Small machine shops and repair departments need to check ground and hardened steel shafts for cracks and soft spots. They handle a few dozen mixed shafts a day, too few for an inspection line. A hand-held probe gives results that depend on the operator, with no record of where a fault lies. They need a benchtop eddy-current scanning rig: lay a shaft in, scan along it, and read the verdict and fault position on a screen.

The rig has two test channels, used singly or together. A change of shaft diameter must need no adjustment. It works indoors, in a dry workshop, with a light oil film on the shafts. It is bolted to a bench that may be drilled. Only extra-low voltage may reach its metal parts.

The buyer's standard panel computer must be carried at the rig: 522 x 325 x 45 mm, 4.8 kg, 24 V, 45 W, with a VESA 100 pattern.

| Need | Target or limit |
|---|---|
| Yearly volume | 5 |
| Shafts | 20 to 40 mm diameter, up to 700 mm long, up to 10 kg |
| Length scanned by each channel on a 700 mm shaft | at least 500 mm |
| Fault position along the shaft | within 2 mm |
| Shoulders passed without lifting a probe | up to 1.5 mm radial step |
| Operator's effort, if any, in a scan on a plain shaft | at most 20 N |
| Shaft knocked endways against its datum | 600 N |
| Hand force on any handle, any direction | 150 N |
| Bench space, all included | 1200 mm wide, 1000 mm deep |
| Mass | at most 45 kg |
| Supply | 230 V, 60 W |
| Cost of parts and bought units | at most EUR 9,000, no dedicated tooling |

The designer's answer:

**1. Move the probes, not the shaft**

A 700 mm shaft drawn 500 mm past a fixed probe sweeps 1200 mm. That is the whole width of the bench space, with nothing left for stops or a drive at its ends. So the shaft lies still and a carriage takes the probes along it.

A motor axis would bring a drive, guarding and a stop circuit. At five rigs a year and EUR 9,000 these cost more than they give, because the position can be measured whatever moves the carriage. The operator pushes it. One size 20 guide block runs on a 995 mm profile rail with a built-in magnetic scale. The scale is incremental, so the carriage must pass its reference mark after switching on.

**2. One base holds every alignment**

Rail, supports and stops share one milled aluminium plate, 1000 x 370 x 20 mm. It weighs about 19 kg (7.0 dm³ x 2.7). In steel it would weigh 55 kg and break the 45 kg limit alone. The rail lies against a 1 mm shoulder. One T-slot at the front takes the shaft supports; a second behind the rail takes the travel stops.

**3. Every diameter in the same supports**

Centres would need centre holes in every shaft and a tailstock. Two acetal V supports need neither and do not mark ground journals. With 120 degree Vs, the axis rises 11.5 mm from a 20 mm to a 40 mm shaft (10 / sin 60°). A 90 degree V would make that 14.1 mm, which the probes would have to follow.

The shaft's datum is a steel disc let into an acetal plate. It is 64 mm across, so it covers the end of every shaft at its own height. A 600 N knock acts 101 mm above the foot:
- Bending in the 90 x 20 mm plate: 60.6 N m / 6000 mm³ = 10 MPa. Acetal yields at about 60 MPa.
- Pull on the two screws, 10 mm from the edge of the sole: 3 kN each, of the 9 kN that an M6 in A2-70 bears. They run in steel inserts M10 x 25, whose outer threads shear the acetal with only 8 MPa.

At the other end the counter-stop is an acetal plate with one flat face, 90 mm wide and as high as the stop plate, so it too meets every shaft at its own height. A fork that takes thin shafts in between its bars would have to move 50 mm, and the scan stop with it, between a 40 mm and a 20 mm shaft of equal length. A foot with two low steel pins also stands in the slot.

**4. Lowering a probe and keeping it down**

A vertical slide for each channel would add two more guides. A hinged lever needs two plain bushes and gives the hand leverage. Both levers share one 10 mm axle, 34 mm apart, with their grips 255 mm from the pivot.

A lever must stay up for loading and press down for scanning. A counterweight adds mass to the carriage, and an over-centre coil spring would let a released arm slam. A 50 N gas spring on a 40 mm tail passes dead centre at 38 degrees of swing, so it holds both:

| Position | Spring's lever | Torque |
|---|---|---|
| Raised | 30 mm | 1.5 N m |
| On a 40 mm shaft | 30 mm | 1.5 N m |
| At the lower stop | 36 mm | 1.8 N m |

At the shoe's pin, 111.5 mm out, the spring gives 14 to 16 N, and the arm's weight adds an estimated 5 N. The spring extends toward both ends and is oil-damped, so a released arm arrives slowly.

**5. Keeping the coil square to the steel**

Each arm carries an acetal shoe with its own 120 degree V. It tilts up to 15 degrees on a pin and seats itself on the shaft. The V's front flank is longer, so every shaft lands there and turns the shoe into place. Ramps 2 mm high at 30 degrees take it over small shoulders.

The probe slides in the shoe with 4 mm of travel. It is pushed in 0.7 mm by a 40 mm shaft and 2.3 mm by a 20 mm one. The coil sits under a screw-on acetal cap, which is changed when worn. At 50 kHz its 100 µH make 31 ohms, so a 47 ohm bridge close by on the carriage suits it.

**6. A hand's full force on a grip**

- Lower stop: 150 N x 255 mm / 27 mm = 1.4 kN. A set screw takes it flat on a hardened button in the lever's heel.
- Axle: with both arms loaded, each lever puts 1.6 kN on it. Bending reaches about 305 MPa, so the axle is hardened stainless steel, which yields above 1000 MPa.
- Lever, pushed sideways: 150 N x 175 mm = 26 N m at the upper M5 hole, on 350 mm³. That is 75 MPa, modest for 6061-T6, which yields at 275 MPa.
- Guide: a push along the rail on a raised grip, with the carriage at its buffer, gives 150 N x 0.47 m = 70 N m. A push to the rear gives as much in roll. The block must be bought with static ratings well above both.

**7. Ending the scan before the counter-stop**

A striker under the carriage plate meets a rubber buffer at each end. The right stop is set by hand along with the counter-stop, so that a lowered shoe halts 6 mm before its face. On the left the shoe halts 4 mm from the disc. Travel is 757 mm with the right stop fully out.

**8. Screen, supply and cables**

The panel computer hangs on an arm from a 35 mm tube behind the base. This puts the screen over otherwise empty bench and keeps the depth at about 845 mm, lowered grips to power supply. The supply hangs behind the pole. Its plastic case and isolated 24 V outputs keep mains off the metal.

Probe leads are 2 mm coaxial, clipped to arms and tower, and unplug behind the shoe. They end at a preamplifier box on the tower. Its cable, the two arm switches, the read head and a small support sensor share one cable chain of 45 mm bend radius.

**9. How each family is made, at five a year**

No part justifies a mould or die.
- Milled from plate: base, feet, tower, arms, supports, shoes. Outlines are flat, so most work is from one or two sides.
- Turned: axle, disc, pins, stud posts, probe sleeves, caps, pole foot. The axle and probe sleeves are then ground.
- Laser-cut, bent where needed: rule, instrument case, box ends, chain bracket, screen and supply plates.
- Printed: the two cable holders, in PETG.
- Sawn from tube: the pole and the probe stems. Wound from wire: the shoe and probe springs.
- Etched and soldered: the two circuit boards, on FR4.
- Bought: rail and block, gas springs, bushes, buffers, grips, clamping levers, switches, connectors, supply.

**10. Assembly**

1. Glue in the rule; screw the rail against its shoulder.
2. Slide on the block; fit rear T-nuts, stops and buffers.
3. Build the tower on its plate with dowels and screws from below; screw it to the block.
4. Press bushes and rest buttons into the loose levers and cheeks; stack the arms with their shoes; slide in the probes.
5. Bring in the right arm with its gas spring already on it, then the left arm. Push the axle through shims and arms, choosing the middle shims by feeler gauge; clamp it.
6. Lay the left arm back and fit its gas spring at free length, before the bridge limits the arms.
7. Fit bridge, switches, chain, preamplifier box and distributor.
8. Slide in the supports and align them with a ground bar.
9. Erect pole and screen; connect the instrument.

For service, a whole probe comes out after one plug and one screw. Its cap then unscrews by hand.

**11. Check against the brief**

| Target | Verdict |
|---|---|
| 5 a year, no dedicated tooling | Met |
| Cracks and soft spots, verdict and record on the screen | Not shown: to be tried on shafts with known faults; the software isn't in the model yet. A pass reads one line, so the shaft must be turned for more |
| Two channels, singly or together | Met: each arm is lowered by itself |
| No adjustment for diameter | Met: supports, probes, disc and counter-stop take every diameter as they stand |
| Extra-low voltage on metal parts | Met: mains ends inside the supply's plastic case |
| Oil film on the shafts | To be tested |
| Shafts | Met: 20 to 40 mm; up to 853 mm long at every diameter; 10 kg puts only 98 N on the two Vs together, or about 12 MPa on the flanks if one took it all |
| 500 mm scanned | Met: 644 mm of travel by each channel, over 500 mm of it before the right V. Beyond, two shoes tip a 20 mm shaft with 42 N x 86 mm = 3.6 N m, and its weight holds it with 4.0 N m: too close, so the right V must be set further right, for all diameters alike |
| Position within 2 mm | To be tested; play from scale to probe is estimated at 0.9 mm |
| 1.5 mm shoulders | Ramps allow 2 mm; to be tested |
| 20 N effort | To be tested; two shoes drag about 10 N (2 x 21 N / sin 60° x 0.2), before guide and chain |
| 600 N knock | Stop plate and its screws hold by the sums above; the foot's grip in its slot is to be tested |
| 150 N on a grip | Lever and axle hold by the sums above; tower, and a shoe forced onto a shaft, to be tested; guide to be confirmed on purchase |
| Bench space | Met: about 1070 x 845 mm with cables; four M8 bolts and one M10 hold it to the bench |
| Mass | Met: about 36 kg, estimated |
| VESA 100 | Met: four M4 screws at 100 x 100 mm; the computer's 47 N, 216 mm out, bend the pole by 6 MPa of 235 |
| 230 V, 60 W | 52 W at the outputs (45 + 24 V x 0.3 A); the supply must be chosen for at least 87% efficiency there, and its input is to be tested |
| EUR 9,000 | Not costed, and to be priced before release; hand drive, plain bushes and flat parts serve it |

Trade-offs I accept:
- The acetal stop plate springs about 1.2 mm under the full knock.
- The counter-stop hides the last 12 mm of a shaft from the right probe, and 46 mm from the left one.
- Shoulders over 2 mm need the arm lifted.
- A new shaft length needs counter-stop and scan stop reset, the stop with a key; a short shaft needs the pins' foot and the right V moved too.

design.py (build123d, millimetres) builds the pieces and their assembly, and ends with product, the parts list, where each made piece names the folder of its shop programs. Its other words: bodies: what moves as one, the first standing still; joins: how the copies of a body hold; joints: a tree, each at 0 in the pose drawn; stops: copies that meet at the end of a range; loops: pins that close a linkage; springs: their two ends; cables: drawn only; order: each copy with the way it comes from, and how far; show: about six seconds of the product at work; stands: false if it is held, hung or bolted down; mounted: what a wall, door or bench holds; beside: lies by the product; slings: cloth or cord fast to two bodies; carries: the load of its use; yearly: how many are made in a year; spec: the ratings, loads, sizes and flows of such a product; drives: what moves each axis; tools: tool points with their payload. Part 1 of 4:

FILE: design.py
"""Benchtop eddy-current scanning rig: a hand-pushed carriage with two lever probe arms, shaft supports, instrument and screen."""
import math

from build123d import *


# ---- Standard fasteners, by thread size
PITCH = {3: 0.5, 4: 0.7, 5: 0.8, 6: 1.0, 8: 1.25, 10: 1.5}
CLEAR = {3: 3.4, 4: 4.5, 5: 5.5, 6: 6.6, 8: 9.0}
COUNTERBORE = {4: (7.5, 4.5), 5: (9.5, 5.5), 6: (11.0, 7.0), 8: (15.0, 9.0)}
CAP_HEAD = {3: (5.5, 2.5), 4: (7.0, 3.0), 5: (8.5, 4.0), 6: (10.0, 5.0)}  # ISO 4762: head, key
BUTTON_HEAD = {3: (5.7, 1.65, 2.0), 4: (7.6, 2.2, 2.5), 6: (10.5, 3.3, 4.0)}  # ISO 7380: head, height, key
FLAT_HEAD = {3: (6.72, 2.0), 6: (13.44, 4.0)}  # ISO 10642: head, key
EDGE = 1  # chamfer of turned ends
LEAD_IN, PRESS = 0.3, 0.02  # mouths of fits; how far under size a dowel's pressed hole is reamed

# ---- Base and rule
BASE_L, BASE_T, BASE_EDGE = 1000, 20, 1
BASE_W = 370  # rear edge
BOLT_INSET = 20
SPARE_HOLE = (255, 356)
SHAFT_Y, SHAFT_Z = 90, 136  # axis of the thickest shaft under test; thinner ones lie lower in the Vs
SHAFT_D = (20, 40)  # shafts
SLOT_W, SLOT_LIP, SLOT_HEAD_W, SLOT_HEAD_H = 8, 8, 15, 7  # T-slot DIN 650-8
RULE_X, RULE_Y, RULE_L, RULE_W, RULE_T = -428, 22, 865, 13, 0.76
RULE_SEAT_W, RULE_SEAT_DEPTH, RULE_SEAT_OVER, RULE_SEAT_R = RULE_W + 0.3, 0.8, 4, 3.5
TICK_START, TICK_STEP, TICK_EDGE, TICK_W, TICK_DEPTH = 5, 5, 0.5, 0.15, 0.3  # spacing of the ticks
TICK_LENGTHS = ((50, 9), (10, 6), (5, 4))

# ---- Profile rail and guide block, size 20 (HGR20, HGH20CA with a magnetic read head)
RAIL_Y, RAIL_L, RAIL_W, RAIL_H, RAIL_PITCH, RAIL_HOLES = 250, 995, 20, 17.5, 60, 17
RAIL_SEAT, RAIL_SEAT_W = 1, RAIL_W + 0.1  # shoulder in the base
RAIL_Z = BASE_T - RAIL_SEAT
RAIL_BORE, RAIL_SINK, RAIL_SINK_DEPTH = 6, 9.5, 8.5
BLOCK_L, BLOCK_W, BLOCK_H, BLOCK_GAP, BLOCK_CAP, BLOCK_SEAL, READ_HEAD_L = 50.5, 44, 30, 4.6, 11, 3, 38
BLOCK_LIP = 0.1
BLOCK_HOLES, BLOCK_DX, BLOCK_END_SCREWS, NIPPLE_Z = (36, 32), 11, (16, 15), 23
READ_HEAD_PLUGS, READ_HEAD_PLUG_D = ((-12, 24), (-12, 15), (10, 24)), 3  # sunk blanking plugs in its front
RAIL_STOP_L, RAIL_STOP_W, RAIL_STOP_H = 40, 16, 24
RAIL_STOP_X, RAIL_STOP_Y = (-445, 360), 282  # the right one is set with the counter-stop, so that a lowered shoe halts 6 short of its face
RAIL_BUFFER, RAIL_BUFFER_Z = (15, 15, 4, 8), 9  # diameter, height, thread and its length of a domed rubber buffer

# ---- Fixtures
FOOT_L, FOOT_W, FOOT_T, FOOT_EDGE = 60, 120, 15, 0.8
TONGUE_W, TONGUE_H, TONGUE_GAP = 7.88, 5.5, 13.2  # tongue
FOOT_CLAMP_X, FOOT_SEAT_X = -10, 20
FOOT_SCREW_Y, FOOT_DOWEL_Y, SUPPORT_THREAD = 27, 13, 20  # screws and dowels from below
INDEX_DEPTH = 0.3
FOOT_TOP = BASE_T + FOOT_T
FEET = ((-443, 0), (-357, 180), (142, 0), (236, 0), (330, 180))  # x, and which way round
CLAMP_ANGLES = (90, 200, 215, -10)
CLAMP_REACH, CLAMP_HUB_D, CLAMP_HUB_H, CLAMP_RISE = 47, 13, 25, 10
SUPPORT_T, SUPPORT_W, SUPPORT_R = 20, 90, 3
AXIS_H = SHAFT_Z - FOOT_TOP
SIGHT_D, SIGHT_Z = 8, 37
END_STOP_H, DISC_D, DISC_PLAY, DISC_MOUTH, DISC_SCREW_Z = 124, 64, 0.25, 47, 118
DISC_T = 17  # the floor of its seat takes the shaft's knock
DISC_GROOVE = (5.2, 3)  # takes the tip of the set screw
INSERT_M, INSERT_L, INSERT_SINK = 10, 25, 1  # steel inserts take the end stop's screws; they lie clear of the foot, so that the screws draw the sole down on it
VEE_W, VEE_H, VEE_ANGLE, VEE_ROOT_R = 104, 92, 120, 5  # angle and root of the Vs
DATUM_Z, DATUM_STAND, DATUM_L, DATUM_THREAD = 24, 12, 25, 15
PIN_D, PIN_H = 11, 48

# ---- Carriage and tower
CARRIAGE_X = -286
PLATE_X, PLATE_Y, PLATE_T, PLATE_GROOVE = (-64, 54), (200, 290), 11, 2
PLATE_RIB = 3  # lies against the guide block's reference side and squares the tower to the rail
STRIKER_X, STRIKER_H, STRIKER_SCREWS = (-24, PLATE_X[1]), 24, (-10, 20)  # hangs under the rib, behind the guide block, and meets the rail buffers
PLATE_SPARE_X = (-48, -39, 30)  # screws in spare threads for cable clips
PLATE_Z = RAIL_Z + BLOCK_H
PIVOT_Y, PIVOT_Z = 218, 243
LEVER_T, SPACER_T = 10, 12
ARM_T = 2 * LEVER_T + SPACER_T
BUSH_FLANGE_T, BUSH_SINK, ARM_PLAY = 1, 0.5, 0.03  # the flanges are let in by half; play at each shim
SHIM, SIDE_SHIM_T, ARM_SHIM_T = (10.1, 16), 0.5, 1  # DIN 988 10 x 16; between the arms 0.1 to 2.4 are packed to suit the measured stack, for 0.05 to 0.1 of play in all
ARM_SPAN = ARM_T + 2 * (BUSH_FLANGE_T - BUSH_SINK)
ARM_PITCH = ARM_SPAN + ARM_SHIM_T + ARM_PLAY
SIDE_GAP = ARM_PITCH + ARM_SPAN + 2 * (SIDE_SHIM_T + ARM_PLAY)
SIDE_T, SIDE_REAR, SIDE_TOP = 10, 37, 32  # rear and top are measured from the pivot
SIDE_FOOT = PLATE_Z + PLATE_T - PLATE_GROOVE - PIVOT_Z
SIDE_SCREWS, SIDE_DOWEL_Y = (-2, 24), 11  # screws from below, and the dowels that line up the two axle bores
SIDE_SPARE_Z = -169  # spare thread in the front edge
PLATE_GROOVE_W = SIDE_T + 0.12
TOWER_W = SIDE_GAP + 2 * SIDE_T
AXLE_D, AXLE_PLAY, AXLE_CHAMFER = 10, 0.02, 0.8  # axle
SLIT_W, SLIT_L = 2.4, 58  # clamp slit
CLAMP_SCREW_Z = -30
SWITCH_AT, SWITCH_L, SWITCH_PROUD = (4, 24), 26.4, 0.4  # set 0.6 from the raised arm
BRIDGE_W, BRIDGE_T, BRIDGE_PLAY = 20, 12, 0.2  # stop bridge
BRIDGE_Y, BRIDGE_Z = SIDE_REAR - BRIDGE_W / 2, SIDE_TOP - BRIDGE_T
BRIDGE_SCREW_Y, BRIDGE_CHAMFER = 24, 2
SHOULDER_W, SHOULDER_H, SHOULDER_R = 6, 8, 2.5  # on each side plate, behind the bridge: it takes the arms' push
ARM_BUFFER, BUFFER_AT, BUFFER_DX = (20, 20, 6, 10), (22, 58), 4  # the gas spring presses the raised arm 1 mm into it
BUFFER_POST_W, BUFFER_POST_R = 14, 3.2
POST_AT, POST_AF, POST_HEAD, POST_CHAMFER, POST_THREAD, POST_RELIEF = (8, -150), 13, 7, 0.8, 7.5, (6.4, 2)
SENSOR_SIZE, SENSOR_X, SENSOR_SCREW_X, CLIP_X = (29, 8, 11), -6.5, 0, 22
SENSOR_PEG_X, SENSOR_PEG_D, SENSOR_PEG_L = -12, 2.5, 2  # keeps the sensor from turning on its screw
LEAD_CLIP_X, LEAD_CLIP_Z, LEAD_CLIP = 41, 163, (6, 5, 8)  # a clip on the front edge of each side plate holds the probe lead

# ---- Arms, in their own frame: z along the arm from the pivot, -y toward the shaft
LEAN, SWING = 10, 89.5  # the lower stop lies 0.9 degrees past the thinnest shaft, and keeps an idle shoe over 1 mm clear of the Vs
OVERTRAVEL = 8  # forced back this far into its buffer by hand, an arm meets the bridge with a lug on its cheek
ARM_W, HUB_R, ARM_NECK_R = 26, 18, 5
ARM_X = (-ARM_PITCH / 2, ARM_PITCH / 2)
GRIP_Z, CHEEK_Z, SPACER_Z, HOLDER_Z, SHOE_Z = 255, 134, 89, 70, 120
TAIL_AT, TAIL_R = (-28, -28), 7
HEEL_H = 12  # at the end of the swing the heel lies level, this far above the pivot
REST_D, REST_H, REST_SHANK = 6, 5, (4, 6)  # hardened rest button in the heel, DIN 6321-A, square to the stop screw
ARM_SCREWS = (32, 80)
ARM_DOWELS = (46, 60)  # dowels
BUSH_D, BUSH_L, BUSH_FLANGE_D = 12, 9, 18  # wrapped bushes, ISO 3547; their flanges are the thrust faces
BUSH_ROOT_R, BUSH_SEAT_CHAMFER, BUSH_RECESS_D = 1, 1.2, 19  # the seat's chamfer clears the largest radius under a flange
BUSH_OVER, BUSH_PLAY = 0.03, 0.05  # outside and bore over size as sold; pressed in, the bore closes by the first
GRIP_D, GRIP_ROOT_D, GRIP_L = 25, 20, 82
HOLDER_W, HOLDER_T, HOLDER_BACK, HOLDER_EYE = 8, 4, 6, 26
LEAD_D, HOLDER_SLIT = 2, 1.5  # the probe lead snaps through the slit, and the eye grips it
GAS_TUBE_D, GAS_ROD_D, GAS_TUBE, GAS_STROKE, GAS_SOCKET_L = 12, 4, (18, 86), 30, 17  # 7 of the stroke are unused at dead centre, and 4 at the lower stop
GAS_RESERVE = 12  # stroke that is left with the arm raised; with the bridge off, the arm lies back and the spring is fitted at its free length
GAS_CRIMP, GAS_CRIMP_R = 4, 0.6  # rolled groove that holds the rod's guide
BALL_D, BALL_STAND, BALL_THREAD = 6, 10, 6

# ---- Probe shoe and probe, along -y from the arm's middle line
SHOE_T, SHOE_H, SHOE_APEX, SHOE_VEE, SHOE_ROOT_R = 11.8, 30, 91.5, 120, 4
SHOE_HORN_R = (1, 2.5)  # front and rear; the rear one passes over the tops of the V supports
SHOE_FRONT, SHOE_FLARE = 20, 73  # the V's front flank is the longer: every shaft lands on it and turns the shoe into its seat
RAMP_H, RAMP_ANGLE = 2, 30  # on both sides of the V, to ride over a shaft's small shoulders; the scan runs toward the stop disc, which takes their push
SHOE_PIN_D, SHOE_PIN_Z, SHOE_PRESS, SHOE_BUSH_D = 5, -8.5, 0.07, 7  # the pin is tight in the shoe, and runs in a bush in lever and cheek
SHOE_PIN_L, SHOE_PIN_PLAY = 30, 0.02  # the pin is ground to f7, the shaft that wrapped bushes to ISO 3547 take
SHOE_BUSH_L = 8  # flush outside, and so 2 short of the shoe
SHOE_TILT, SHOE_STOP_D, SHOE_STOP_Z, SHOE_SLOT_W = 15, 4, 8.5, 5  # stop pin and its slot
PROBE_D, PROBE_TIP, PROBE_TRAVEL = 7, 95.3, 4
PROBE_SCREW_Y, PROBE_SCREW_SINK = 68, (6, 4.6)  # the head seats before the tip meets the sleeve
SLEEVE_D, SLEEVE_L, SLEEVE_WAIST, SLEEVE_BORE = 6.94, 30, 4, 2.4  # inside of the probe
NOSE_M, NOSE_PITCH, NOSE_L, NOSE_RELIEF = 5, 0.5, 4.5, (4.3, 1.1)  # thread for the wear cap
WEAR_L, WEAR_FLAT_D, WEAR_FLOOR, WEAR_THREAD, WEAR_BORE_L = 16, 2.6, 0.6, 5, 14.4  # its 45 degree cone climbs out of keyways
COIL_D, CORE_D, COIL_PLAY = 4.3, 2.5, 0.1  # the winding lies 1.7 to 5 mm behind the tip, and 6.5 mm clear of the sleeve's steel
STEM_D, STEM_WALL, STEM_L, STEM_SEAT, STEM_WAY_D = 4, 0.5, 72, 14, 5  # brings the probe's socket out at the shoe's back; its long reamed seat holds it in line
STEM_WAY_L, STEM_ROOM_D = 3, 7.2  # the way is narrow only where it carries the spring, and wide behind
COAX_D, COAX_SOCKET_L, COAX_PLUG_L, COAX_MATE = 4.4, 6, 11, (2.4, 3)  # MMCX; the socket passes the spring and the way, so the probe comes out whole
SPRING_SEAT, SPRING_POCKET_D, SPRING_D, SPRING_WIRE, SPRING_COILS, SPRING_FREE = 33, 6.8, 6.3, 0.6, 8, 21
SPRING_FITTED = PROBE_TIP - WEAR_L - SLEEVE_L - SPRING_SEAT
SHOE_SPRING_FITTED = 14.5  # a like spring bears on the stop pin with 5 N, and holds the free shoe square to its arm
PROBE_GUIDE_END = 43

# ---- Preamplifier box and cable chain
BOX_W, BOX_H, BOX_WALL, BOX_Z, BOX_SCREW_INSET, BOX_GUIDE = 45, 41, 2, 154.5, 3.5, 1.5
BOX_Y = PIVOT_Y + SIDE_REAR + BOX_W / 2
BOX_END_T, BOX_END_LAP, BOX_END_SCREWS, GLAND_Z = 1.9, 15, (-30.5, 12.5), 3.5
BOARD_T, PROBE_BOARD, PROBE_BOARD_Z = 1.6, (TOWER_W - 0.8, 40.6), -11.5  # board
PROBE_BOARD_PLUGS = {"J1": (-24, 0), "J2": (25, -7), "J3": (25, 7), "J4": (-33, -12.5)}
TAG_T, TAG_RING, TAG_W, TAG_REACH, TAG_LUG = 0.5, (12.2, 18), 5, 14, 6  # earth tag under the signal gland's nut: it bonds the box to the probe board's ground
CHAIN_Y, CHAIN_W, CHAIN_H, CHAIN_WALL, CHAIN_PITCH, CHAIN_BEND_X = 312, 30, 22, 2.5, 28, -405
CHAIN_LINKS = (14, 5, 5)  # lower run, bend, upper run
CHAIN_RISE = CHAIN_PITCH / math.sin(math.pi / 2 / CHAIN_LINKS[1])
CHAIN_ENDS = (CHAIN_BEND_X + CHAIN_LINKS[0] * CHAIN_PITCH, CHAIN_BEND_X + CHAIN_LINKS[2] * CHAIN_PITCH)
CHAIN_END_L, CHAIN_SCREW_DX, CHAIN_SCREW_DY = 21, 13, 7
BRACKET_T, BRACKET_R, BRACKET_H, BRACKET_REACH = 1.9, 2, 23, 34  # chain bracket
BRACKET_Y, BRACKET_ROOT, BRACKET_SCREWS, BRACKET_SCREW_Z = (14, 109), (40, 72), (20, 31), 15
BRACKET_Z = BASE_T + CHAIN_RISE - BRACKET_T

# ---- Distributor and instrument
HUB_AT, HUB_SIZE, HUB_PORTS, HUB_SCREWS = (133, 319), (92, 54, 21), ((-23, 7), (-14, 14)), (-39, 36)
PORT_H, PORT_SINK = 8, 5
HUB_GROOVES, HUB_GROOVE = (-8, 24), (7, 4)
PORT_NUT, PORT_CAP, PORT_FLUTES = (15, 6), (13, 2.5), 12  # diameter and height of a plug's coupling nut, and of a spare port's cap
HUB_PLUG, SWITCH_PLUG = (16, 33, 29), (10, 10, 22)  # diameter, height, reach of the angled M12 and M8 plugs
CASE_AT, CASE_L, CASE_W, CASE_T, CASE_R, CASE_FOOT = (432, 444), 140, 128, 1.52, 1.6, 3
CASE_BOARD, CASE_POSTS, CASE_STANDOFF, CASE_PILLAR, LID_T = (100, 110), (90, 100), 8, 20, 3.04  # inside of the instrument
LID_Z = CASE_STANDOFF + BOARD_T + CASE_PILLAR
CASE_H = LID_Z - 0.3  # the lid lies on the pillars, whichever way the walls are bent
STANDOFF_D, JACK_HOLE = 4.2, 8.2
CASE_PORT_Z, DSUB_Y, USB_Y, JACK_X = 17, (-34, 16), -38, -26
# D-sub to IEC 60807-3, mounted from the rear; the shells and windows have sides at 10 degrees
INPUT_CUT, INPUT_SCREWS, INPUT_SHELLS = (20.5, 11.4), 25, ((16.3, 7.9), (16.9, 8.35))  # DE-9 for the 24 V switches: window, screw locks, socket's shell, inside of the plug's
DSUB_CUT, DSUB_SCREWS, DSUB_SHELLS = (28.8, 11.4), 33.3, ((24.7, 7.9), (25.25, 8.35))  # DA-15 for the probes and the read head
DSUB_SLANT, DSUB_CUT_R, DSUB_SHELL_R, DSUB_SHELL_T, DSUB_SHELL_L = 10, 3.3, 2.5, 0.45, 6
LOCK_AF, LOCK_H, LOCK_SLOT = 5, 4.8, 3.2  # screw-lock posts, which also hold the sockets; the windows run out to them
HOOD_L, HOOD_T, HOOD_EAR, THUMB_D, THUMB_L = 45, 15, 18, 6, 22
USB_CUT, USB_SCREWS, USB_BODY_L = (13, 12), 26, 22  # USB-B panel socket
CASE_BOARD_PLUGS = {"J1": (-26, 41), "J2": (-44, 16), "J3": (-44, -28)}
MODULE_AT, MODULE_SIZE, MODULE_LIFT, MODULE_ROWS = (29, -27), (21, 51, 1), 2.5, 17.8  # the controller; its socket looks to the rear, where the board is kept free
MICRO_SOCKET, MICRO_PLUG, USB_LEAD_R = (7.5, 5, 2.6), (10.6, 24, 7), 11  # USB micro-B, and the bends of its lead

# ---- Screen and pole
SCREEN_AT, SCREEN_W, SCREEN_H, SCREEN_R, DISPLAY = (0, 477, 688), 522, 325, 15, (476, 268)
SCREEN_RIM, SCREEN_T, SCREEN_BACK, VESA = 16, 45, (440, 260), 100  # back of the screen
DISPLAY_T, DISPLAY_ROOM = 1.5, 1  # bed of the glass
POLE_AT, POLE_D, POLE_WALL = (-41, 715), 35, 2
POLE_L, POLE_SCREWS = 720, (20, 48)  # top of the pole and its screws
POLE_FOOT_D, POLE_FOOT_T, POLE_FOOT_R = 66, 10, 4
POLE_SPIGOT_L, POLE_SPIGOT_D, POLE_SCREW_THREAD, POLE_BOLT_THREAD = 60, 30.6, 9.5, 15  # spigot and M10 bolt through the bench
STRAP_Z, STRAP_W = (79, 301, 493), 20
VESA_PLATE, VESA_T = 120, 6.35  # screen plate, arm and supply plate
BOOM_H, BOOM_W, BOOM_PAD, BOOM_COLLAR, BOOM_R, BOOM_SLIT = 30, 24, (44, 22), (66, 60), 7, 2
BOOM_FRONT_SCREWS, BOOM_CLAMP_X, BOOM_REAR_SCREWS = 26, -26, (8, 25)
BOOM_BORE = POLE_D + 0.3  # room for the tube's tolerance and its powder coat
BOOM_END = (SCREEN_AT[0] - POLE_AT[0], SCREEN_AT[1] + SCREEN_T + VESA_T - POLE_AT[1])
HANGER_W, HANGER_H, HANGER_T, HANGER_HOLES = 100, 150, 3.04, (80, (-88, -123))
SUPPLY_SIZE, SUPPLY_AT = (220, 45, 85), (54, -116)  # from the pole's clamp

X, Y, Z = Vector(1, 0, 0), Vector(0, 1, 0), Vector(0, 0, 1)
UP = (Align.CENTER, Align.CENTER, Align.MIN)
DOWN = (Align.CENTER, Align.CENTER, Align.MAX)
BOTH = (-1, 1)


def on(x, y, z, way=Z):
    """A place on a face whose normal is way: holes and screws go in against it."""
    return Plane(origin=(x, y, z), z_dir=way).location


def bore(places, d, depth):
    with Locations(*places):
        Cylinder(d / 2, depth, align=DOWN, mode=Mode.SUBTRACT)


def sink(places, d, depth):
    """A 90 degree cone from d at the face."""
    with Locations(*places):
        Cone(d / 2 - depth, d / 2, depth, align=DOWN, mode=Mode.SUBTRACT)


def tapped(places, m, depth):
    """A blind thread, with three pitches of core hole beyond it."""
    bore(places, m, depth)
    bore(places, round(m - PITCH[m], 1), depth + 3 * PITCH[m])


def counterbored(places, m, depth):
    bore(places, CLEAR[m], depth)
    bore(places, *COUNTERBORE[m])


def countersunk(places, m, depth):
    bore(places, CLEAR[m], depth)
    sink(places, FLAT_HEAD[m][0], (FLAT_HEAD[m][0] - CLEAR[m]) / 2)


def reamed(places, d, depth):
    """A through hole of H7 with a lead-in at both mouths."""
    bore(places, d, depth)
    sink([*places, *(p * on(0, 0, -depth, -Z) for p in places)], d + 2 * LEAD_IN, LEAD_IN)


def dowelled(places, d, depth):
    """A blind reamed hole, drilled on past the reamer."""
    bore(places, d, depth)
    bore(places, d - 0.2, depth + 1.5)
    sink(places, d + 2 * LEAD_IN, LEAD_IN)


def corners(sketch, *spots):
    """The vertices of a sketch that lie nearest to the spots."""
    return [sketch.vertices().sort_by_distance((*spot, 0))[0] for spot in spots]


def tangent_band(a, ra, b, rb):
    """Corners of the band whose sides touch two circles."""
    along = math.atan2(b[1] - a[1], b[0] - a[0])
    off = math.acos((ra - rb) / math.dist(a, b))
    return [(c[0] + r * math.cos(along + s * off), c[1] + r * math.sin(along + s * off)) for c, r, s in ((a, ra, -1), (b, rb, -1), (b, rb, 1), (a, ra, 1))]


def d_shape(size, r):
    """Outline of a D-sub shell or window, wide side up."""
    wide = size[0] + 2 * r * (1 / math.tan(math.radians(45 - DSUB_SLANT / 2)) - 1)
    with BuildSketch(mode=Mode.PRIVATE) as outline:
        Trapezoid(wide, size[1], 90 - DSUB_SLANT, rotation=180)
        fillet(outline.vertices(), r)
    return outline.sketch


def lying(d):
    """Height of a shaft's axis over the root of the Vs."""
    return d / 2 / math.sin(math.radians(VEE_ANGLE / 2))


VEE_APEX = AXIS_H - lying(SHAFT_D[1])
RAIL_SCREW_X = [(i - (RAIL_HOLES - 1) / 2) * RAIL_PITCH for i in range(RAIL_HOLES)]
SLOT_Y = (SHAFT_Y, RAIL_STOP_Y)
RAIL_STOPS = [Location((x, RAIL_STOP_Y, BASE_T), (0, 0, turn)) for x, turn in zip(RAIL_STOP_X, (180, 0))]
CHAIN_FIXED_SCREWS = [(CHAIN_ENDS[0] + CHAIN_SCREW_DX, CHAIN_Y + s * CHAIN_SCREW_DY) for s in BOTH]
TICKS = [(TICK_START + mm, next(length for every, length in TICK_LENGTHS if mm % every == 0)) for mm in range(0, RULE_L - 2 * TICK_START + 1, TICK_STEP)]


# ================= Base and fixtures
def make_base():
    with BuildPart() as base:
        Box(BASE_L, BASE_W, BASE_T, align=(Align.CENTER, Align.MIN, Align.MIN))
        chamfer(base.edges().group_by(Axis.Z)[-1], BASE_EDGE)
        with BuildSketch(Plane.YZ):
            with Locations(*[(y, BASE_T - SLOT_LIP / 2) for y in SLOT_Y]):
                Rectangle(SLOT_W, SLOT_LIP)
            with Locations(*[(y, BASE_T - SLOT_LIP - SLOT_HEAD_H / 2) for y in SLOT_Y]):
                Rectangle(SLOT_HEAD_W, SLOT_HEAD_H)
            with Locations((RAIL_Y, BASE_T - RAIL_SEAT / 2)):
                Rectangle(RAIL_SEAT_W, RAIL_SEAT)
        extrude(amount=BASE_L / 2, both=True, mode=Mode.SUBTRACT)
        with BuildSketch(Plane.XY.offset(BASE_T)):
            with Locations((RULE_X + RULE_L / 2, RULE_Y)):
                RectangleRounded(RULE_L + 2 * RULE_SEAT_OVER, RULE_SEAT_W, RULE_SEAT_R)
        extrude(amount=-RULE_SEAT_DEPTH, mode=Mode.SUBTRACT)
        bolts = [(s * (BASE_L / 2 - BOLT_INSET), y) for s in BOTH for y in (BOLT_INSET, BASE_W - BOLT_INSET)]
        counterbored([on(x, y, BASE_T) for x, y in [*bolts, SPARE_HOLE]], 8, BASE_T)
        tapped([on(x, RAIL_Y, RAIL_Z) for x in RAIL_SCREW_X], 5, 13)
        tapped([on(x, y, BASE_T) for x, y in CHAIN_FIXED_SCREWS] + [on(HUB_AT[0] + x, HUB_AT[1], BASE_T) for x in HUB_SCREWS], 4, 11)
    return base.part


def make_rule():
    with BuildPart() as rule:
        Box(RULE_L, RULE_W, RULE_T, align=Align.MIN)
        with BuildSketch(Plane.XY.offset(RULE_T)):
            for length in {length for _, length in TICKS}:
                with Locations(*[(x, RULE_W - TICK_EDGE - length / 2) for x, long in TICKS if long == length]):
                    Rectangle(TICK_W, length)
        extrude(amount=-TICK_DEPTH, mode=Mode.SUBTRACT)
    return rule.part


RAIL_BUFFER_PLACE = on(-RAIL_STOP_L / 2, 0, RAIL_BUFFER_Z, -X)


def make_rail_stop():
    """Its tongue runs in the rear T-slot, and a screw draws it down on a T-nut; it lies below the carriage plate."""
    with BuildPart() as stop:
        Box(RAIL_STOP_L, RAIL_STOP_W, RAIL_STOP_H, align=UP)
        with BuildSketch():
            Rectangle(RAIL_STOP_L, TONGUE_W)
            Rectangle(TONGUE_GAP, TONGUE_W, mode=Mode.SUBTRACT)
        extrude(amount=-TONGUE_H)
        counterbored([on(0, 0, RAIL_STOP_H)], 6, RAIL_STOP_H)
        tapped([RAIL_BUFFER_PLACE], RAIL_BUFFER[2], RAIL_BUFFER[3] + 2)
    return stop.part


def make_foot():
    with BuildPart() as foot:
        Box(FOOT_L, FOOT_W, FOOT_T, align=UP)
        chamfer(foot.edges().filter_by(Axis.Z), FOOT_EDGE)
        chamfer(foot.edges().group_by(Axis.Z)[-1], FOOT_EDGE)
        with BuildSketch():
            Rectangle(FOOT_L, TONGUE_W)
            with Locations((FOOT_CLAMP_X, 0)):
                Rectangle(TONGUE_GAP, TONGUE_W, mode=Mode.SUBTRACT)
        extrude(amount=-TONGUE_H)
        with BuildSketch():  # index lines, read against the rule
            with Locations(*[(FOOT_SEAT_X, s * FOOT_W / 2) for s in BOTH]):
                RegularPolygon(INDEX_DEPTH, 4)
        extrude(amount=FOOT_T, mode=Mode.SUBTRACT)
        bore([on(FOOT_CLAMP_X, 0, FOOT_T)], CLEAR[6], FOOT_T)
        counterbored([on(FOOT_SEAT_X, s * FOOT_SCREW_Y, 0, -Z) for s in BOTH], 6, FOOT_T)
        reamed([on(FOOT_SEAT_X, s * FOOT_DOWEL_Y, FOOT_T) for s in BOTH], 4 - PRESS, FOOT_T)
    return foot.part


def support_holes(m=6, depth=SUPPORT_THREAD):
    """What all white supports share: two threads and two dowels from below."""
    tapped([on(0, s * FOOT_SCREW_Y, 0, -Z) for s in BOTH], m, depth)
    dowelled([on(0, s * FOOT_DOWEL_Y, 0, -Z) for s in BOTH], 4, 8)


def make_end_stop():
    with BuildPart() as stop:
        with BuildSketch(Plane.YZ) as face:
            Rectangle(SUPPORT_W, END_STOP_H, align=(Align.CENTER, Align.MIN))
            fillet(face.vertices().group_by(Axis.Y)[-1], SUPPORT_R)
        extrude(amount=SUPPORT_T / 2, both=True)
        with BuildSketch(Plane.YZ.offset(SUPPORT_T / 2)):
            with Locations((0, AXIS_H)):
                Circle(DISC_D / 2)
                Rectangle(DISC_MOUTH, DISC_D, align=(Align.CENTER, Align.MIN))
        extrude(amount=-DISC_T, mode=Mode.SUBTRACT)
        bore([on(SUPPORT_T / 2, 0, SIGHT_Z, X)], SIGHT_D, SUPPORT_T)
        bore([on(0, -SUPPORT_W / 2, DISC_SCREW_Z, -Y)], 5, (SUPPORT_W - DISC_MOUTH) / 2)
        support_holes(INSERT_M, INSERT_SINK + INSERT_L + 2 * PITCH[INSERT_M])
    return stop.part


def make_stop_disc():
    with BuildPart() as disc:
        Cylinder((DISC_D - DISC_PLAY) / 2, DISC_T, align=UP)
        chamfer(disc.edges().filter_by(GeomType.CIRCLE), EDGE)
        with BuildSketch(Plane.XY.offset(DISC_T - SUPPORT_T / 2)):
            Circle(DISC_D / 2)
            Circle(DISC_D / 2 - DISC_GROOVE[1], mode=Mode.SUBTRACT)
        extrude(amount=DISC_GROOVE[0] / 2, both=True, mode=Mode.SUBTRACT)
    return disc.part


def make_vee_support():
    mouth = (VEE_H - VEE_APEX) * math.tan(math.radians(VEE_ANGLE / 2))
    with BuildPart() as support:
        with BuildSketch(Plane.YZ) as face:
            Rectangle(VEE_W, VEE_H, align=(Align.CENTER, Align.MIN))
            fillet(face.vertices().group_by(Axis.Y)[-1], SUPPORT_R)
            Polygon((0, VEE_APEX), (mouth, VEE_H), (-mouth, VEE_H), align=None, mode=Mode.SUBTRACT)
            fillet(corners(face, (0, VEE_APEX)), VEE_ROOT_R)
        extrude(amount=SUPPORT_T / 2, both=True)
        bore([on(SUPPORT_T / 2, 0, SIGHT_Z, X)], SIGHT_D, SUPPORT_T)
        tapped([on(0, -VEE_W / 2, DATUM_Z, -Y)], 6, DATUM_THREAD)
        support_holes()
    return support.part


def make_counter_stop():
    """Its one flat face meets the end of every shaft, thick or thin."""
    with BuildPart() as stop:
        Box(SUPPORT_T, SUPPORT_W, END_STOP_H, align=UP)
        fillet(stop.edges().filter_by(Axis.X).group_by(Axis.Z)[-1], SUPPORT_R)
        support_holes()
    return stop.part


def make_stop_pin():
    with BuildPart() as pin:
        Cylinder(PIN_D / 2, PIN_H, align=UP)
        chamfer(pin.edges().sort_by(Axis.Z)[-1], EDGE)
        tapped([on(0, 0, 0, -Z)], 6, SUPPORT_THREAD)
    return pin.part


# ================= Carriage and tower
BLOCK_SCREWS = [(BLOCK_DX + a * BLOCK_HOLES[0] / 2, RAIL_Y + b * BLOCK_HOLES[1] / 2) for a in BOTH for b in BOTH]
SIDE_X = (SIDE_GAP + SIDE_T) / 2
LEVER_X = [x - (ARM_T - LEVER_T) / 2 for x in ARM_X]
RIB_Y = RAIL_Y + BLOCK_W / 2


def make_carriage_plate():
    with BuildPart() as plate:
        with Locations((PLATE_X[0], PLATE_Y[0], 0)):
            Box(PLATE_X[1] - PLATE_X[0], PLATE_Y[1] - PLATE_Y[0], PLATE_T, align=Align.MIN)
        with Locations((PLATE_X[0], RIB_Y, -PLATE_RIB)):
            Box(PLATE_X[1] - PLATE_X[0], PLATE_Y[1] - RIB_Y, PLATE_RIB, align=Align.MIN)
        with Locations(*[(s * SIDE_X, sum(PLATE_Y) / 2, PLATE_T) for s in BOTH]):
            Box(PLATE_GROOVE_W, PLATE_Y[1] - PLATE_Y[0], PLATE_GROOVE, align=DOWN, mode=Mode.SUBTRACT)
        bore([on(x, y, PLATE_T) for x, y in BLOCK_SCREWS], CLEAR[5], PLATE_T)
        counterbored([on(s * SIDE_X, PIVOT_Y + y, 0, -Z) for s in BOTH for y in SIDE_SCREWS], 5, PLATE_T)
        reamed([on(s * SIDE_X, PIVOT_Y + SIDE_DOWEL_Y, 0, -Z) for s in BOTH], 4 - PRESS, PLATE_T - PLATE_GROOVE)
        tapped([on(x, PLATE_Y[0], PLATE_T / 2, -Y) for x in (SENSOR_SCREW_X, CLIP_X)], 3, 10)
        tapped([on(x, PLATE_Y[0], PLATE_T / 2, -Y) for x in PLATE_SPARE_X], 3, 7)
        bore([on(SENSOR_PEG_X, PLATE_Y[0], PLATE_T / 2, -Y)], SENSOR_PEG_D, SENSOR_PEG_L + 1)
        bore([on(x, RAIL_STOP_Y, PLATE_T) for x in STRIKER_SCREWS], 5, PLATE_T + PLATE_RIB)
    return plate.part


def make_striker():
    """Its top, at z = 0, lies against the carriage plate's rib."""
    with BuildPart() as striker:
        with Locations((sum(STRIKER_X) / 2, 0, 0)):
            Box(STRIKER_X[1] - STRIKER_X[0], RAIL_STOP_W, STRIKER_H, align=DOWN)
        counterbored([on(x, 0, -STRIKER_H, -Z) for x in STRIKER_SCREWS], 5, STRIKER_H)
    return striker.part


BRIDGE_STEP = SIDE_REAR - BRIDGE_W - BRIDGE_PLAY
SLIT_PATH = [(0, -SLIT_L), (0, 0), (SIDE_REAR - BRIDGE_W, BRIDGE_Z)]
SIDE_TAPS = [(BOX_Y + BOX_END_SCREWS[0] - PIVOT_Y, BOX_Z + s * BOX_END_SCREWS[1] - PIVOT_Z) for s in BOTH] + [(y, BRACKET_Z + BRACKET_SCREW_Z - PIVOT_Z) for y in BRACKET_SCREWS]


def make_side_plate():
    crown, back, root = SIDE_TOP - SWITCH_AT[1], SIDE_REAR + SHOULDER_W, BRIDGE_Z - SHOULDER_H - SHOULDER_W
    with BuildPart() as side:
        with BuildSketch(Plane.YZ) as face:
            Polygon((-HUB_R, SIDE_FOOT), (SIDE_REAR, SIDE_FOOT), (SIDE_REAR, root), (back, BRIDGE_Z - SHOULDER_H), (back, BRIDGE_Z + SHOULDER_H), (SIDE_REAR, BRIDGE_Z + SHOULDER_H),
                    (SIDE_REAR, BRIDGE_Z), (BRIDGE_STEP, BRIDGE_Z), (BRIDGE_STEP, SIDE_TOP), (SWITCH_AT[0], SIDE_TOP), (0, 0), (-HUB_R, 0), align=None)
            fillet(corners(face, (SIDE_REAR, BRIDGE_Z)), SHOULDER_R)
            fillet(corners(face, (SIDE_REAR, root)), crown)
            Circle(HUB_R)
            with Locations(SWITCH_AT):
                Circle(crown)
            Polygon(*tangent_band((0, 0), HUB_R, SWITCH_AT, crown), align=None)
            for a, b in zip(SLIT_PATH, SLIT_PATH[1:]):
                SlotCenterPoint(((a[0] + b[0]) / 2, (a[1] + b[1]) / 2), b, SLIT_W, mode=Mode.SUBTRACT)
        extrude(amount=SIDE_T / 2, both=True)
        reamed([on(SIDE_T / 2, 0, 0, X)], AXLE_D, SIDE_T)
        bore([on(SIDE_T / 2, *at, X) for at in (SWITCH_AT, POST_AT)], 8, SIDE_T)
        bore([on(SIDE_T / 2, *at, X) for at in SIDE_TAPS], 4, SIDE_T)
        tapped([on(0, y, SIDE_FOOT, -Z) for y in SIDE_SCREWS], 5, 15)
        dowelled([on(0, SIDE_DOWEL_Y, SIDE_FOOT, -Z)], 4, 9)
        tapped([on(0, BRIDGE_SCREW_Y, BRIDGE_Z)], 4, 11)
        tapped([on(0, -HUB_R, SIDE_SPARE_Z, -Y)], 3, 7)
        tapped([on(0, -HUB_R, CLAMP_SCREW_Z, -Y)], 4, 31)
        counterbored([on(0, -HUB_R, CLAMP_SCREW_Z, -Y)], 4, HUB_R)
    return side.part


BUFFER_PLACES = [on(x + BUFFER_DX, BUFFER_AT[0] - BRIDGE_Y, BUFFER_AT[1] - BRIDGE_Z, -Y) for x in ARM_X]
BUFFER_POST_H = BUFFER_AT[1] + ARM_BUFFER[0] / 2 - BRIDGE_Z


def make_stop_bridge():
    """Two posts carry the arms' buffers; beside them stand the set screws that end the swing."""
    with BuildPart() as bridge:
        with BuildSketch(Plane.XZ) as face:
            Rectangle(TOWER_W, BRIDGE_T, align=(Align.CENTER, Align.MIN))
            with Locations(*[(x + BUFFER_DX, 0) for x in ARM_X]):
                Rectangle(BUFFER_POST_W, BUFFER_POST_H, align=(Align.CENTER, Align.MIN))
            fillet(corners(face, *[(x + BUFFER_DX + s * BUFFER_POST_W / 2, BRIDGE_T) for x in ARM_X for s in BOTH]), BUFFER_POST_R)
        extrude(amount=BRIDGE_W / 2, both=True)
        chamfer(bridge.edges().filter_by(Axis.X).group_by(Axis.Z)[0].sort_by(Axis.Y)[-1], BRIDGE_CHAMFER)
        with Locations((0, BUFFER_AT[0] - BRIDGE_Y, BRIDGE_T)):
            Box(TOWER_W, BRIDGE_W, BUFFER_POST_H, align=(Align.CENTER, Align.MAX, Align.MIN), mode=Mode.SUBTRACT)
        counterbored([on(s * SIDE_X, BRIDGE_SCREW_Y - BRIDGE_Y, BRIDGE_T) for s in BOTH], 4, BRIDGE_T)
        bore([on(x, 0, BRIDGE_T) for x in LEVER_X], 5, BRIDGE_T)
        bore(BUFFER_PLACES, ARM_BUFFER[2], SIDE_REAR - BUFFER_AT[0])
    return bridge.part


def make_axle():
    with BuildPart() as axle:
        Cylinder((AXLE_D - AXLE_PLAY) / 2, TOWER_W, align=UP)
        chamfer(axle.edges().filter_by(GeomType.CIRCLE), AXLE_CHAMFER)
    return axle.part


BALL_X = BALL_STAND - SPACER_T / 2
POST_TOP = SIDE_GAP / 2 + ARM_X[0] + BALL_X - BALL_STAND
POST_SHANK = TOWER_W / 2 - ARM_X[1] - BALL_X - BALL_STAND


def make_stud_post():
    """Screws into a side plate up to its hexagon, and sets a gas spring's lower ball in line with the upper one: on its neck at the left, on its shank at the right."""
    with BuildPart() as post:
        Cylinder(4, POST_TOP, align=UP)
        Cylinder(4, POST_SHANK, align=DOWN)
        chamfer([post.edges().filter_by(GeomType.CIRCLE).sort_by(Axis.Z)[end] for end in (0, -1)], POST_CHAMFER)
        with BuildSketch():
            Circle(4)
            Circle(POST_RELIEF[0] / 2, mode=Mode.SUBTRACT)
        extrude(amount=-POST_RELIEF[1], mode=Mode.SUBTRACT)
        hexagon(0, POST_AF, POST_HEAD)
        tapped([on(0, 0, POST_TOP), on(0, 0, -POST_SHANK, -Z)], 4, POST_THREAD)
    return post.part


def make_box_end():
    with BuildPart() as end:
        with BuildSketch():
            with Locations((-BOX_END_LAP / 2, 0)):
                RectangleRounded(BOX_W + BOX_END_LAP, BOX_H, 2)
            with GridLocations(BOX_W - 2 * BOX_SCREW_INSET, BOX_H - 2 * BOX_SCREW_INSET, 2, 2):
                Circle(CLEAR[3] / 2, mode=Mode.SUBTRACT)
            with Locations(*[(BOX_END_SCREWS[0], s * BOX_END_SCREWS[1]) for s in BOTH]):
                Circle(CLEAR[4] / 2, mode=Mode.SUBTRACT)
            with Locations((0, GLAND_Z)):
                Circle(6.15, mode=Mode.SUBTRACT)  # M12 gland
        extrude(amount=BOX_END_T)
    return end.part


def make_probe_board():
    with BuildPart() as board:
        Box(*PROBE_BOARD, BOARD_T, align=UP)
    return board.part


BRACKET_CHAIN_HOLES = [(CHAIN_ENDS[1] + CHAIN_SCREW_DX - CARRIAGE_X - TOWER_W / 2, CHAIN_Y + s * CHAIN_SCREW_DY - PIVOT_Y) for s in BOTH]
BRACKET_BEND, BRACKET_RELIEF = BRACKET_R + BRACKET_T, 4
BRACKET_LEG = [(BRACKET_ROOT[0], BRACKET_BEND), (BRACKET_ROOT[1], BRACKET_BEND), (BRACKET_ROOT[1], BRACKET_H), (BRACKET_Y[0], BRACKET_H),
               (BRACKET_Y[0], BRACKET_BEND + BRACKET_RELIEF), (BRACKET_ROOT[0], BRACKET_BEND + BRACKET_RELIEF)]
BRACKET_SHELF = [(-BRACKET_REACH, BRACKET_ROOT[0]), (-BRACKET_R, BRACKET_ROOT[0]), (-BRACKET_R, BRACKET_ROOT[1]), (-BRACKET_RELIEF, BRACKET_ROOT[1]),
                 (-BRACKET_RELIEF, BRACKET_Y[1]), (-BRACKET_REACH, BRACKET_Y[1])]


def make_chain_bracket():
    """Origin on the right side plate's outer face, under the pivot; the shelf carries the chain's moving end."""
    bend = BRACKET_BEND
    with BuildPart() as bracket:
        with BuildSketch(Plane.XZ.offset(-BRACKET_ROOT[1])):
            with Locations((-BRACKET_R, bend)):
                Circle(bend)
                Circle(BRACKET_R, mode=Mode.SUBTRACT)
                Rectangle(bend, bend, align=(Align.MIN, Align.MAX), mode=Mode.INTERSECT)
        extrude(amount=BRACKET_ROOT[1] - BRACKET_ROOT[0])
        with BuildSketch(Plane.YZ):
            Polygon(*BRACKET_LEG, align=None)
            with Locations(*[(y, BRACKET_SCREW_Z) for y in BRACKET_SCREWS]):
                Circle(CLEAR[4] / 2, mode=Mode.SUBTRACT)
        extrude(amount=BRACKET_T)
        with BuildSketch():
            Polygon(*BRACKET_SHELF, align=None)
            with Locations(*BRACKET_CHAIN_HOLES):
                Circle(CLEAR[4] / 2, mode=Mode.SUBTRACT)
        extrude(amount=BRACKET_T)
    return bracket.part


# ================= Arms and probes
def heel(y):
    """The point of the lever's heel that lies y behind the pivot at the end of the swing."""
    return tuple(Vector(y, HEEL_H).rotate(Axis.Z, -LEAN - SWING))[:2]


REST_PLACE = Rot(-LEAN - SWING, 0, 0) * Pos(0, BRIDGE_Y, HEEL_H)


def arm_outline(top, round_end=True, tail=False, lug=False):
    """Hub and bar, as lever, spacer and cheek share them."""
    with BuildSketch(Plane.YZ) as outline:
        Circle(HUB_R)
        neck = math.sqrt(HUB_R**2 - (ARM_W / 2) ** 2)
        necks = [(s * ARM_W / 2, neck) for s in BOTH]
        if tail:  # the toe takes the gas spring, the heel meets the lower stop
            sole = TAIL_AT[1] - TAIL_R
            reach = (heel(0)[1] - sole) / math.sin(math.radians(LEAN + SWING))
            (y0, z0), (y1, z1) = tangent_band((0, 0), HUB_R, TAIL_AT, TAIL_R)[:2]
            Rectangle(HUB_R, 2 * HUB_R, align=(Align.MAX, Align.CENTER), mode=Mode.SUBTRACT)
            Polygon((-ARM_W / 2, z0 + (-ARM_W / 2 - y0) * (z0 - z1) / (y0 - y1)), (y1, z1), (TAIL_AT[0], sole), heel(reach), heel(0), align=None)
            with Locations(TAIL_AT):
                Circle(TAIL_R)
            necks.append(heel(math.sqrt(HUB_R**2 - HEEL_H**2)))
        if lug:  # its face lies flat on the bridge's front
            low, high = (tuple(Vector(SIDE_REAR - BRIDGE_W, z).rotate(Axis.Z, OVERTRAVEL - LEAN))[:2] for z in (BRIDGE_Z, SIDE_TOP))
            Polygon((0, 0), (HUB_R, 0), low, high, (0, high[1]), align=None)
            necks[1] = (ARM_W / 2, high[1])
        Rectangle(ARM_W, top, align=(Align.CENTER, Align.MIN))
        if round_end:
            with Locations((0, top)):
                Circle(ARM_W / 2)
        fillet(corners(outline, *necks), ARM_NECK_R)
    return outline.sketch


def arm_plate_holes(outside, tight=0):
    """Bush seats, dowels and stop pin of lever and cheek; outside is the side of the bush's flange. The pins are tight in the lever only."""
    reamed([on(LEVER_T / 2, 0, 0, X)], BUSH_D, LEVER_T)
    bore([on(outside * LEVER_T / 2, 0, 0, outside * X)], BUSH_RECESS_D, BUSH_SINK)
    sink([on(outside * (LEVER_T / 2 - BUSH_SINK), 0, 0, outside * X)], BUSH_D + 2 * BUSH_SEAT_CHAMFER, BUSH_SEAT_CHAMFER)
    reamed([on(LEVER_T / 2, 0, SHOE_Z + SHOE_PIN_Z, X)], SHOE_BUSH_D, LEVER_T)
    reamed([on(LEVER_T / 2, 0, z, X) for z in ARM_DOWELS], 4 - tight, LEVER_T)
    reamed([on(LEVER_T / 2, 0, SHOE_Z + SHOE_STOP_Z, X)], SHOE_STOP_D - tight, LEVER_T)


def make_lever():
    with BuildPart() as lever:
        extrude(arm_outline(GRIP_Z, tail=True), amount=LEVER_T / 2, both=True)
        arm_plate_holes(-1, PRESS)
        dowelled([REST_PLACE], REST_SHANK[0] - PRESS, REST_SHANK[1] + 1)
        bore([on(LEVER_T / 2, 0, z, X) for z in ARM_SCREWS], 5, LEVER_T)
        bore([on(LEVER_T / 2, *TAIL_AT, X)], 4, LEVER_T)
        bore([on(LEVER_T / 2, 0, GRIP_Z, X)], CLEAR[6], LEVER_T)
    return lever.part


def make_cheek():
    with BuildPart() as cheek:
        extrude(arm_outline(CHEEK_Z, lug=True), amount=LEVER_T / 2, both=True)
        arm_plate_holes(1)
        counterbored([on(LEVER_T / 2, 0, z, X) for z in ARM_SCREWS], 5, LEVER_T)
    return cheek.part

def make_arm_spacer():
    with BuildPart() as spacer:
        extrude(arm_outline(SPACER_Z, round_end=False), amount=SPACER_T / 2, both=True)
        bore([on(SPACER_T / 2, 0, 0, X)], AXLE_D + 1, SPACER_T)
        bore([on(SPACER_T / 2, 0, z, X) for z in ARM_SCREWS], CLEAR[5], SPACER_T)
        reamed([on(SPACER_T / 2, 0, z, X) for z in ARM_DOWELS], 4, SPACER_T)
        tapped([on(0, -ARM_W / 2, HOLDER_Z, -Y)], 3, 10)
    return spacer.part


def make_cable_holder():
    """Lies on the arm's front; the lip hooks round its side, and the probe lead is clipped into the eye."""
    with BuildPart() as holder:
        with BuildSketch():
            with Locations((-HOLDER_BACK, 0)):
                Rectangle(HOLDER_BACK + HOLDER_EYE, HOLDER_T, align=(Align.MIN, Align.MAX))
            with Locations((ARM_T / 2 + 0.2, 0)):
                Rectangle(HOLDER_EYE - ARM_T / 2 - 0.2, HOLDER_T, align=Align.MIN)
            with Locations((HOLDER_EYE, 0)):
                Circle(HOLDER_T)
                Circle(LEAD_D / 2, mode=Mode.SUBTRACT)
                Rectangle(HOLDER_T, HOLDER_SLIT, align=(Align.MIN, Align.CENTER), mode=Mode.SUBTRACT)
        extrude(amount=HOLDER_W / 2, both=True)
        bore([on(0, -HOLDER_T, 0, -Y)], CLEAR[3], HOLDER_T)
    return holder.part


def flank(z):
    """The point of the shoe's V that lies z beside the probe."""
    return (-SHOE_APEX - abs(z) / math.tan(math.radians(SHOE_VEE / 2)), z)


def stop_pin_at(tilt):
    """Where the stop pin lies in the tilted shoe."""
    reach = SHOE_STOP_Z - SHOE_PIN_Z
    return Vector(-reach * math.sin(math.radians(tilt)), SHOE_PIN_Z + reach * math.cos(math.radians(tilt)))


SHOE_HORNS = [flank(SHOE_FRONT), flank(-SHOE_H / 2)]
RAMP_L = RAMP_H / math.tan(math.radians(RAMP_ANGLE))
SHOE_SPRING_SEAT = SHOE_STOP_D / 2 + SHOE_SPRING_FITTED


def make_shoe():
    first, last = stop_pin_at(0), stop_pin_at(SHOE_TILT)
    with BuildPart() as shoe:
        with BuildSketch(Plane.YZ) as face:
            Polygon((ARM_W / 2, -SHOE_H / 2), (ARM_W / 2, SHOE_H / 2), (-SHOE_FLARE, SHOE_H / 2), SHOE_HORNS[0], flank(0), SHOE_HORNS[1], align=None)
            fillet(corners(face, flank(0), (-SHOE_FLARE, SHOE_H / 2)), SHOE_ROOT_R)
            for horn, r in zip(SHOE_HORNS, SHOE_HORN_R):
                fillet(corners(face, horn), r)
            with Locations((first + last) / 2):  # its ends are the stops
                SlotOverall((first - last).length + SHOE_STOP_D, SHOE_SLOT_W, rotation=SHOE_TILT / 2, mode=Mode.SUBTRACT)
        extrude(amount=SHOE_T / 2, both=True)
        for s in BOTH:
            with BuildSketch(Plane.YZ.offset(s * (SHOE_T / 2 - RAMP_L))) as notch:
                Polygon(flank(0), flank(SHOE_H), flank(-SHOE_H), align=None)
                fillet(corners(notch, flank(0)), SHOE_ROOT_R)
            with BuildSketch(Plane.YZ.offset(s * SHOE_T / 2)):
                offset(notch.sketch_local, RAMP_H, kind=Kind.INTERSECTION)
            loft(ruled=True, mode=Mode.SUBTRACT)
        reamed([on(SHOE_T / 2, 0, SHOE_PIN_Z, X)], SHOE_PIN_D - SHOE_PRESS, SHOE_T)
        mouth = [on(0, -PROBE_TIP, 0, -Y)]
        bore(mouth, PROBE_D, PROBE_TIP - PROBE_GUIDE_END)
        bore(mouth, SPRING_POCKET_D, PROBE_TIP - SPRING_SEAT)
        bore([on(0, ARM_W / 2, 0, Y)], STEM_WAY_D, ARM_W / 2 + SPRING_SEAT)
        bore([on(0, ARM_W / 2, 0, Y)], STEM_ROOM_D, ARM_W / 2 + SPRING_SEAT - STEM_WAY_L)
        bore([on(0, ARM_W / 2, SHOE_STOP_Z, Y)], SPRING_POCKET_D, ARM_W / 2 + SHOE_SPRING_SEAT)  # open behind: a forked punch holds the spring back while the stop pin enters
        bore([on(0, -PROBE_SCREW_Y, SHOE_H / 2)], 3, SHOE_H / 2)
        bore([on(0, -PROBE_SCREW_Y, SHOE_H / 2)], *PROBE_SCREW_SINK)
    return shoe.part


WAIST_FROM = PROBE_TIP - WEAR_L - PROBE_SCREW_Y - 1.5 - PROBE_TRAVEL
WAIST_L = 3 + PROBE_TRAVEL
STEM_SEAT_D = STEM_D + 0.1
STEM_PILOT = (STEM_SEAT_D - 0.3, STEM_SEAT + 0.6)  # drilled on past the reamer
STEM_Z = STEM_SEAT - SLEEVE_L
WEAR_CONE = (SLEEVE_D - WEAR_FLAT_D) / 2


def make_probe_sleeve():
    """The cap's shoulder is at z = 0. The tip of a screw in the waist keeps the sleeve in the shoe and limits its travel."""
    with BuildPart() as sleeve:
        Cylinder(SLEEVE_D / 2, SLEEVE_L, align=DOWN)
        Cylinder(NOSE_M / 2, NOSE_L, align=UP)
        chamfer([sleeve.edges().filter_by(GeomType.CIRCLE).sort_by(Axis.Z)[end] for end in (0, -1)], LEAD_IN)
        for z, (d, width) in ((0, NOSE_RELIEF), (-WAIST_FROM - WAIST_L, (SLEEVE_WAIST, WAIST_L))):
            with BuildSketch(Plane.XY.offset(z)):
                Circle(SLEEVE_D / 2)
                Circle(d / 2, mode=Mode.SUBTRACT)
            extrude(amount=width, mode=Mode.SUBTRACT)
        bore([on(0, 0, NOSE_L)], SLEEVE_BORE, NOSE_L + SLEEVE_L)
        bore([on(0, 0, -SLEEVE_L, -Z)], STEM_SEAT_D, STEM_SEAT)
        bore([on(0, 0, -SLEEVE_L, -Z)], *STEM_PILOT)
    return sleeve.part


def make_wear_cap():
    """Screws on over the coil, and is changed by hand."""
    with BuildPart() as cap:
        Cylinder(SLEEVE_D / 2, WEAR_L, align=UP)
        chamfer(cap.edges().sort_by(Axis.Z)[-1], WEAR_CONE)
        mouth = [on(0, 0, 0, -Z)]
        bore(mouth, NOSE_M, WEAR_THREAD)
        bore(mouth, NOSE_M - NOSE_PITCH, WEAR_BORE_L)
        bore(mouth, CORE_D + COIL_PLAY, WEAR_L - WEAR_FLOOR)
    return cap.part


def make_probe_stem():
    with BuildPart() as stem:
        Cylinder(STEM_D / 2, STEM_L, align=DOWN)
        bore([on(0, 0, 0)], STEM_D - 2 * STEM_WALL, STEM_L)
    return stem.part


def make_probe_spring():
    return make_ring(SPRING_D - 2 * SPRING_WIRE, SPRING_D, SPRING_FITTED)


def make_shoe_spring():
    return make_ring(SPRING_D - 2 * SPRING_WIRE, SPRING_D, SHOE_SPRING_FITTED)


def make_probe_coil():
    """A plastic former, glued into the sleeve by its pin, holds core and winding out at the cap's tip."""
    with BuildPart() as coil:
        Cylinder(SLEEVE_BORE / 2 - 0.02, NOSE_L, align=UP)
        with Locations((0, 0, NOSE_L)):
            Cylinder(COIL_D / 2, WEAR_BORE_L - COIL_PLAY - NOSE_L, align=UP)
            Cylinder(CORE_D / 2, WEAR_L - WEAR_FLOOR - COIL_PLAY - NOSE_L, align=UP)
    return coil.part


# ================= Instrument
CASE_BEND = CASE_R + CASE_T
CASE_CUTS = [(-1, DSUB_Y[0], INPUT_CUT, INPUT_SCREWS), (-1, DSUB_Y[1], DSUB_CUT, DSUB_SCREWS), (1, USB_Y, USB_CUT, USB_SCREWS)]  # end, place, window, screws
CASE_POST_AT = [(a * CASE_POSTS[0] / 2, b * CASE_POSTS[1] / 2) for a in BOTH for b in BOTH]
CASE_EAR, CASE_END_W = CASE_BEND + 1.6, CASE_W - 2 * CASE_T - 1.2


def panel_cut(window, screws):
    with BuildSketch(mode=Mode.PRIVATE) as cut:
        if window == USB_CUT:
            Rectangle(*window)
            with GridLocations(screws, 0, 2, 1):
                Circle(CLEAR[3] / 2)
        else:
            add(d_shape(window, DSUB_CUT_R))
            SlotCenterToCenter(screws, LOCK_SLOT)
    return cut.sketch


def make_case_tray():
    floor_l, floor_w = CASE_L - 2 * CASE_BEND, CASE_W - 2 * CASE_BEND
    with BuildPart() as tray:
        Box(floor_l, floor_w, CASE_T, align=UP)
        for plane, across, along, ears in ((Plane.XZ, CASE_L, floor_w, CASE_END_W), (Plane.YZ, CASE_W, floor_l, CASE_L)):
            with BuildSketch(plane):
                for size, r, lift, mode in ((across, CASE_BEND, 0, Mode.ADD), (across - 2 * CASE_T, CASE_R, CASE_T, Mode.SUBTRACT)):
                    with Locations((0, lift)):
                        RectangleRounded(size, 2 * CASE_H, r, align=(Align.CENTER, Align.MIN), mode=mode)
                Rectangle(across, CASE_H, align=(Align.CENTER, Align.MIN), mode=Mode.INTERSECT)
            extrude(amount=along / 2, both=True)
            with BuildSketch(plane):  # ears close the corners
                with Locations(*[(s * (across - CASE_T) / 2, CASE_EAR) for s in BOTH]):
                    Rectangle(CASE_T, CASE_H - CASE_EAR, align=(Align.CENTER, Align.MIN))
            extrude(amount=ears / 2, both=True)
        for end, y, window, screws in CASE_CUTS:
            with BuildSketch(Plane.YZ.offset(end * (CASE_L - CASE_T) / 2)):
                with Locations((y, CASE_PORT_Z)):
                    add(panel_cut(window, screws))
            extrude(amount=CASE_T / 2, both=True, mode=Mode.SUBTRACT)
        bore([on(JACK_X, CASE_W / 2, CASE_PORT_Z, Y)], JACK_HOLE, CASE_T)
        bore([on(x, y, CASE_T) for x, y in CASE_POST_AT], STANDOFF_D, CASE_T)
    return tray.part


def make_case_lid():
    with BuildPart() as lid:
        with BuildSketch():
            RectangleRounded(CASE_L, CASE_W, 1.5)
        extrude(amount=LID_T)
        countersunk([on(x, y, LID_T) for x, y in CASE_POST_AT], 3, LID_T)
    return lid.part


def make_instrument_board():
    with BuildPart() as board:
        Box(*CASE_BOARD, BOARD_T, align=UP)
        bore([on(x, y, BOARD_T) for x, y in CASE_POST_AT], 3.2, BOARD_T)
    return board.part


# ================= Screen stand
def make_pole():
    with BuildPart() as pole:
        Cylinder(POLE_D / 2, POLE_L, align=UP)
        Cylinder(POLE_D / 2 - POLE_WALL, POLE_L, align=UP, mode=Mode.SUBTRACT)
        bore([on(0, POLE_D / 2, z, Y) for z in POLE_SCREWS], CLEAR[6], POLE_D / 2)
    return pole.part


def make_pole_foot():
    with BuildPart() as foot:
        Cylinder(POLE_FOOT_D / 2, POLE_FOOT_T, align=UP)
        fillet(foot.edges().sort_by(Axis.Z)[-1], POLE_FOOT_R)
        Cylinder(POLE_SPIGOT_D / 2, POLE_FOOT_T + POLE_SPIGOT_L, align=UP)
        chamfer(foot.edges().sort_by(Axis.Z)[-1], EDGE)
        tapped([on(0, 0, 0, -Z)], 10, POLE_BOLT_THREAD)
        tapped([on(0, POLE_SPIGOT_D / 2, POLE_FOOT_T + z, Y) for z in POLE_SCREWS], 6, POLE_SCREW_THREAD)
    return foot.part
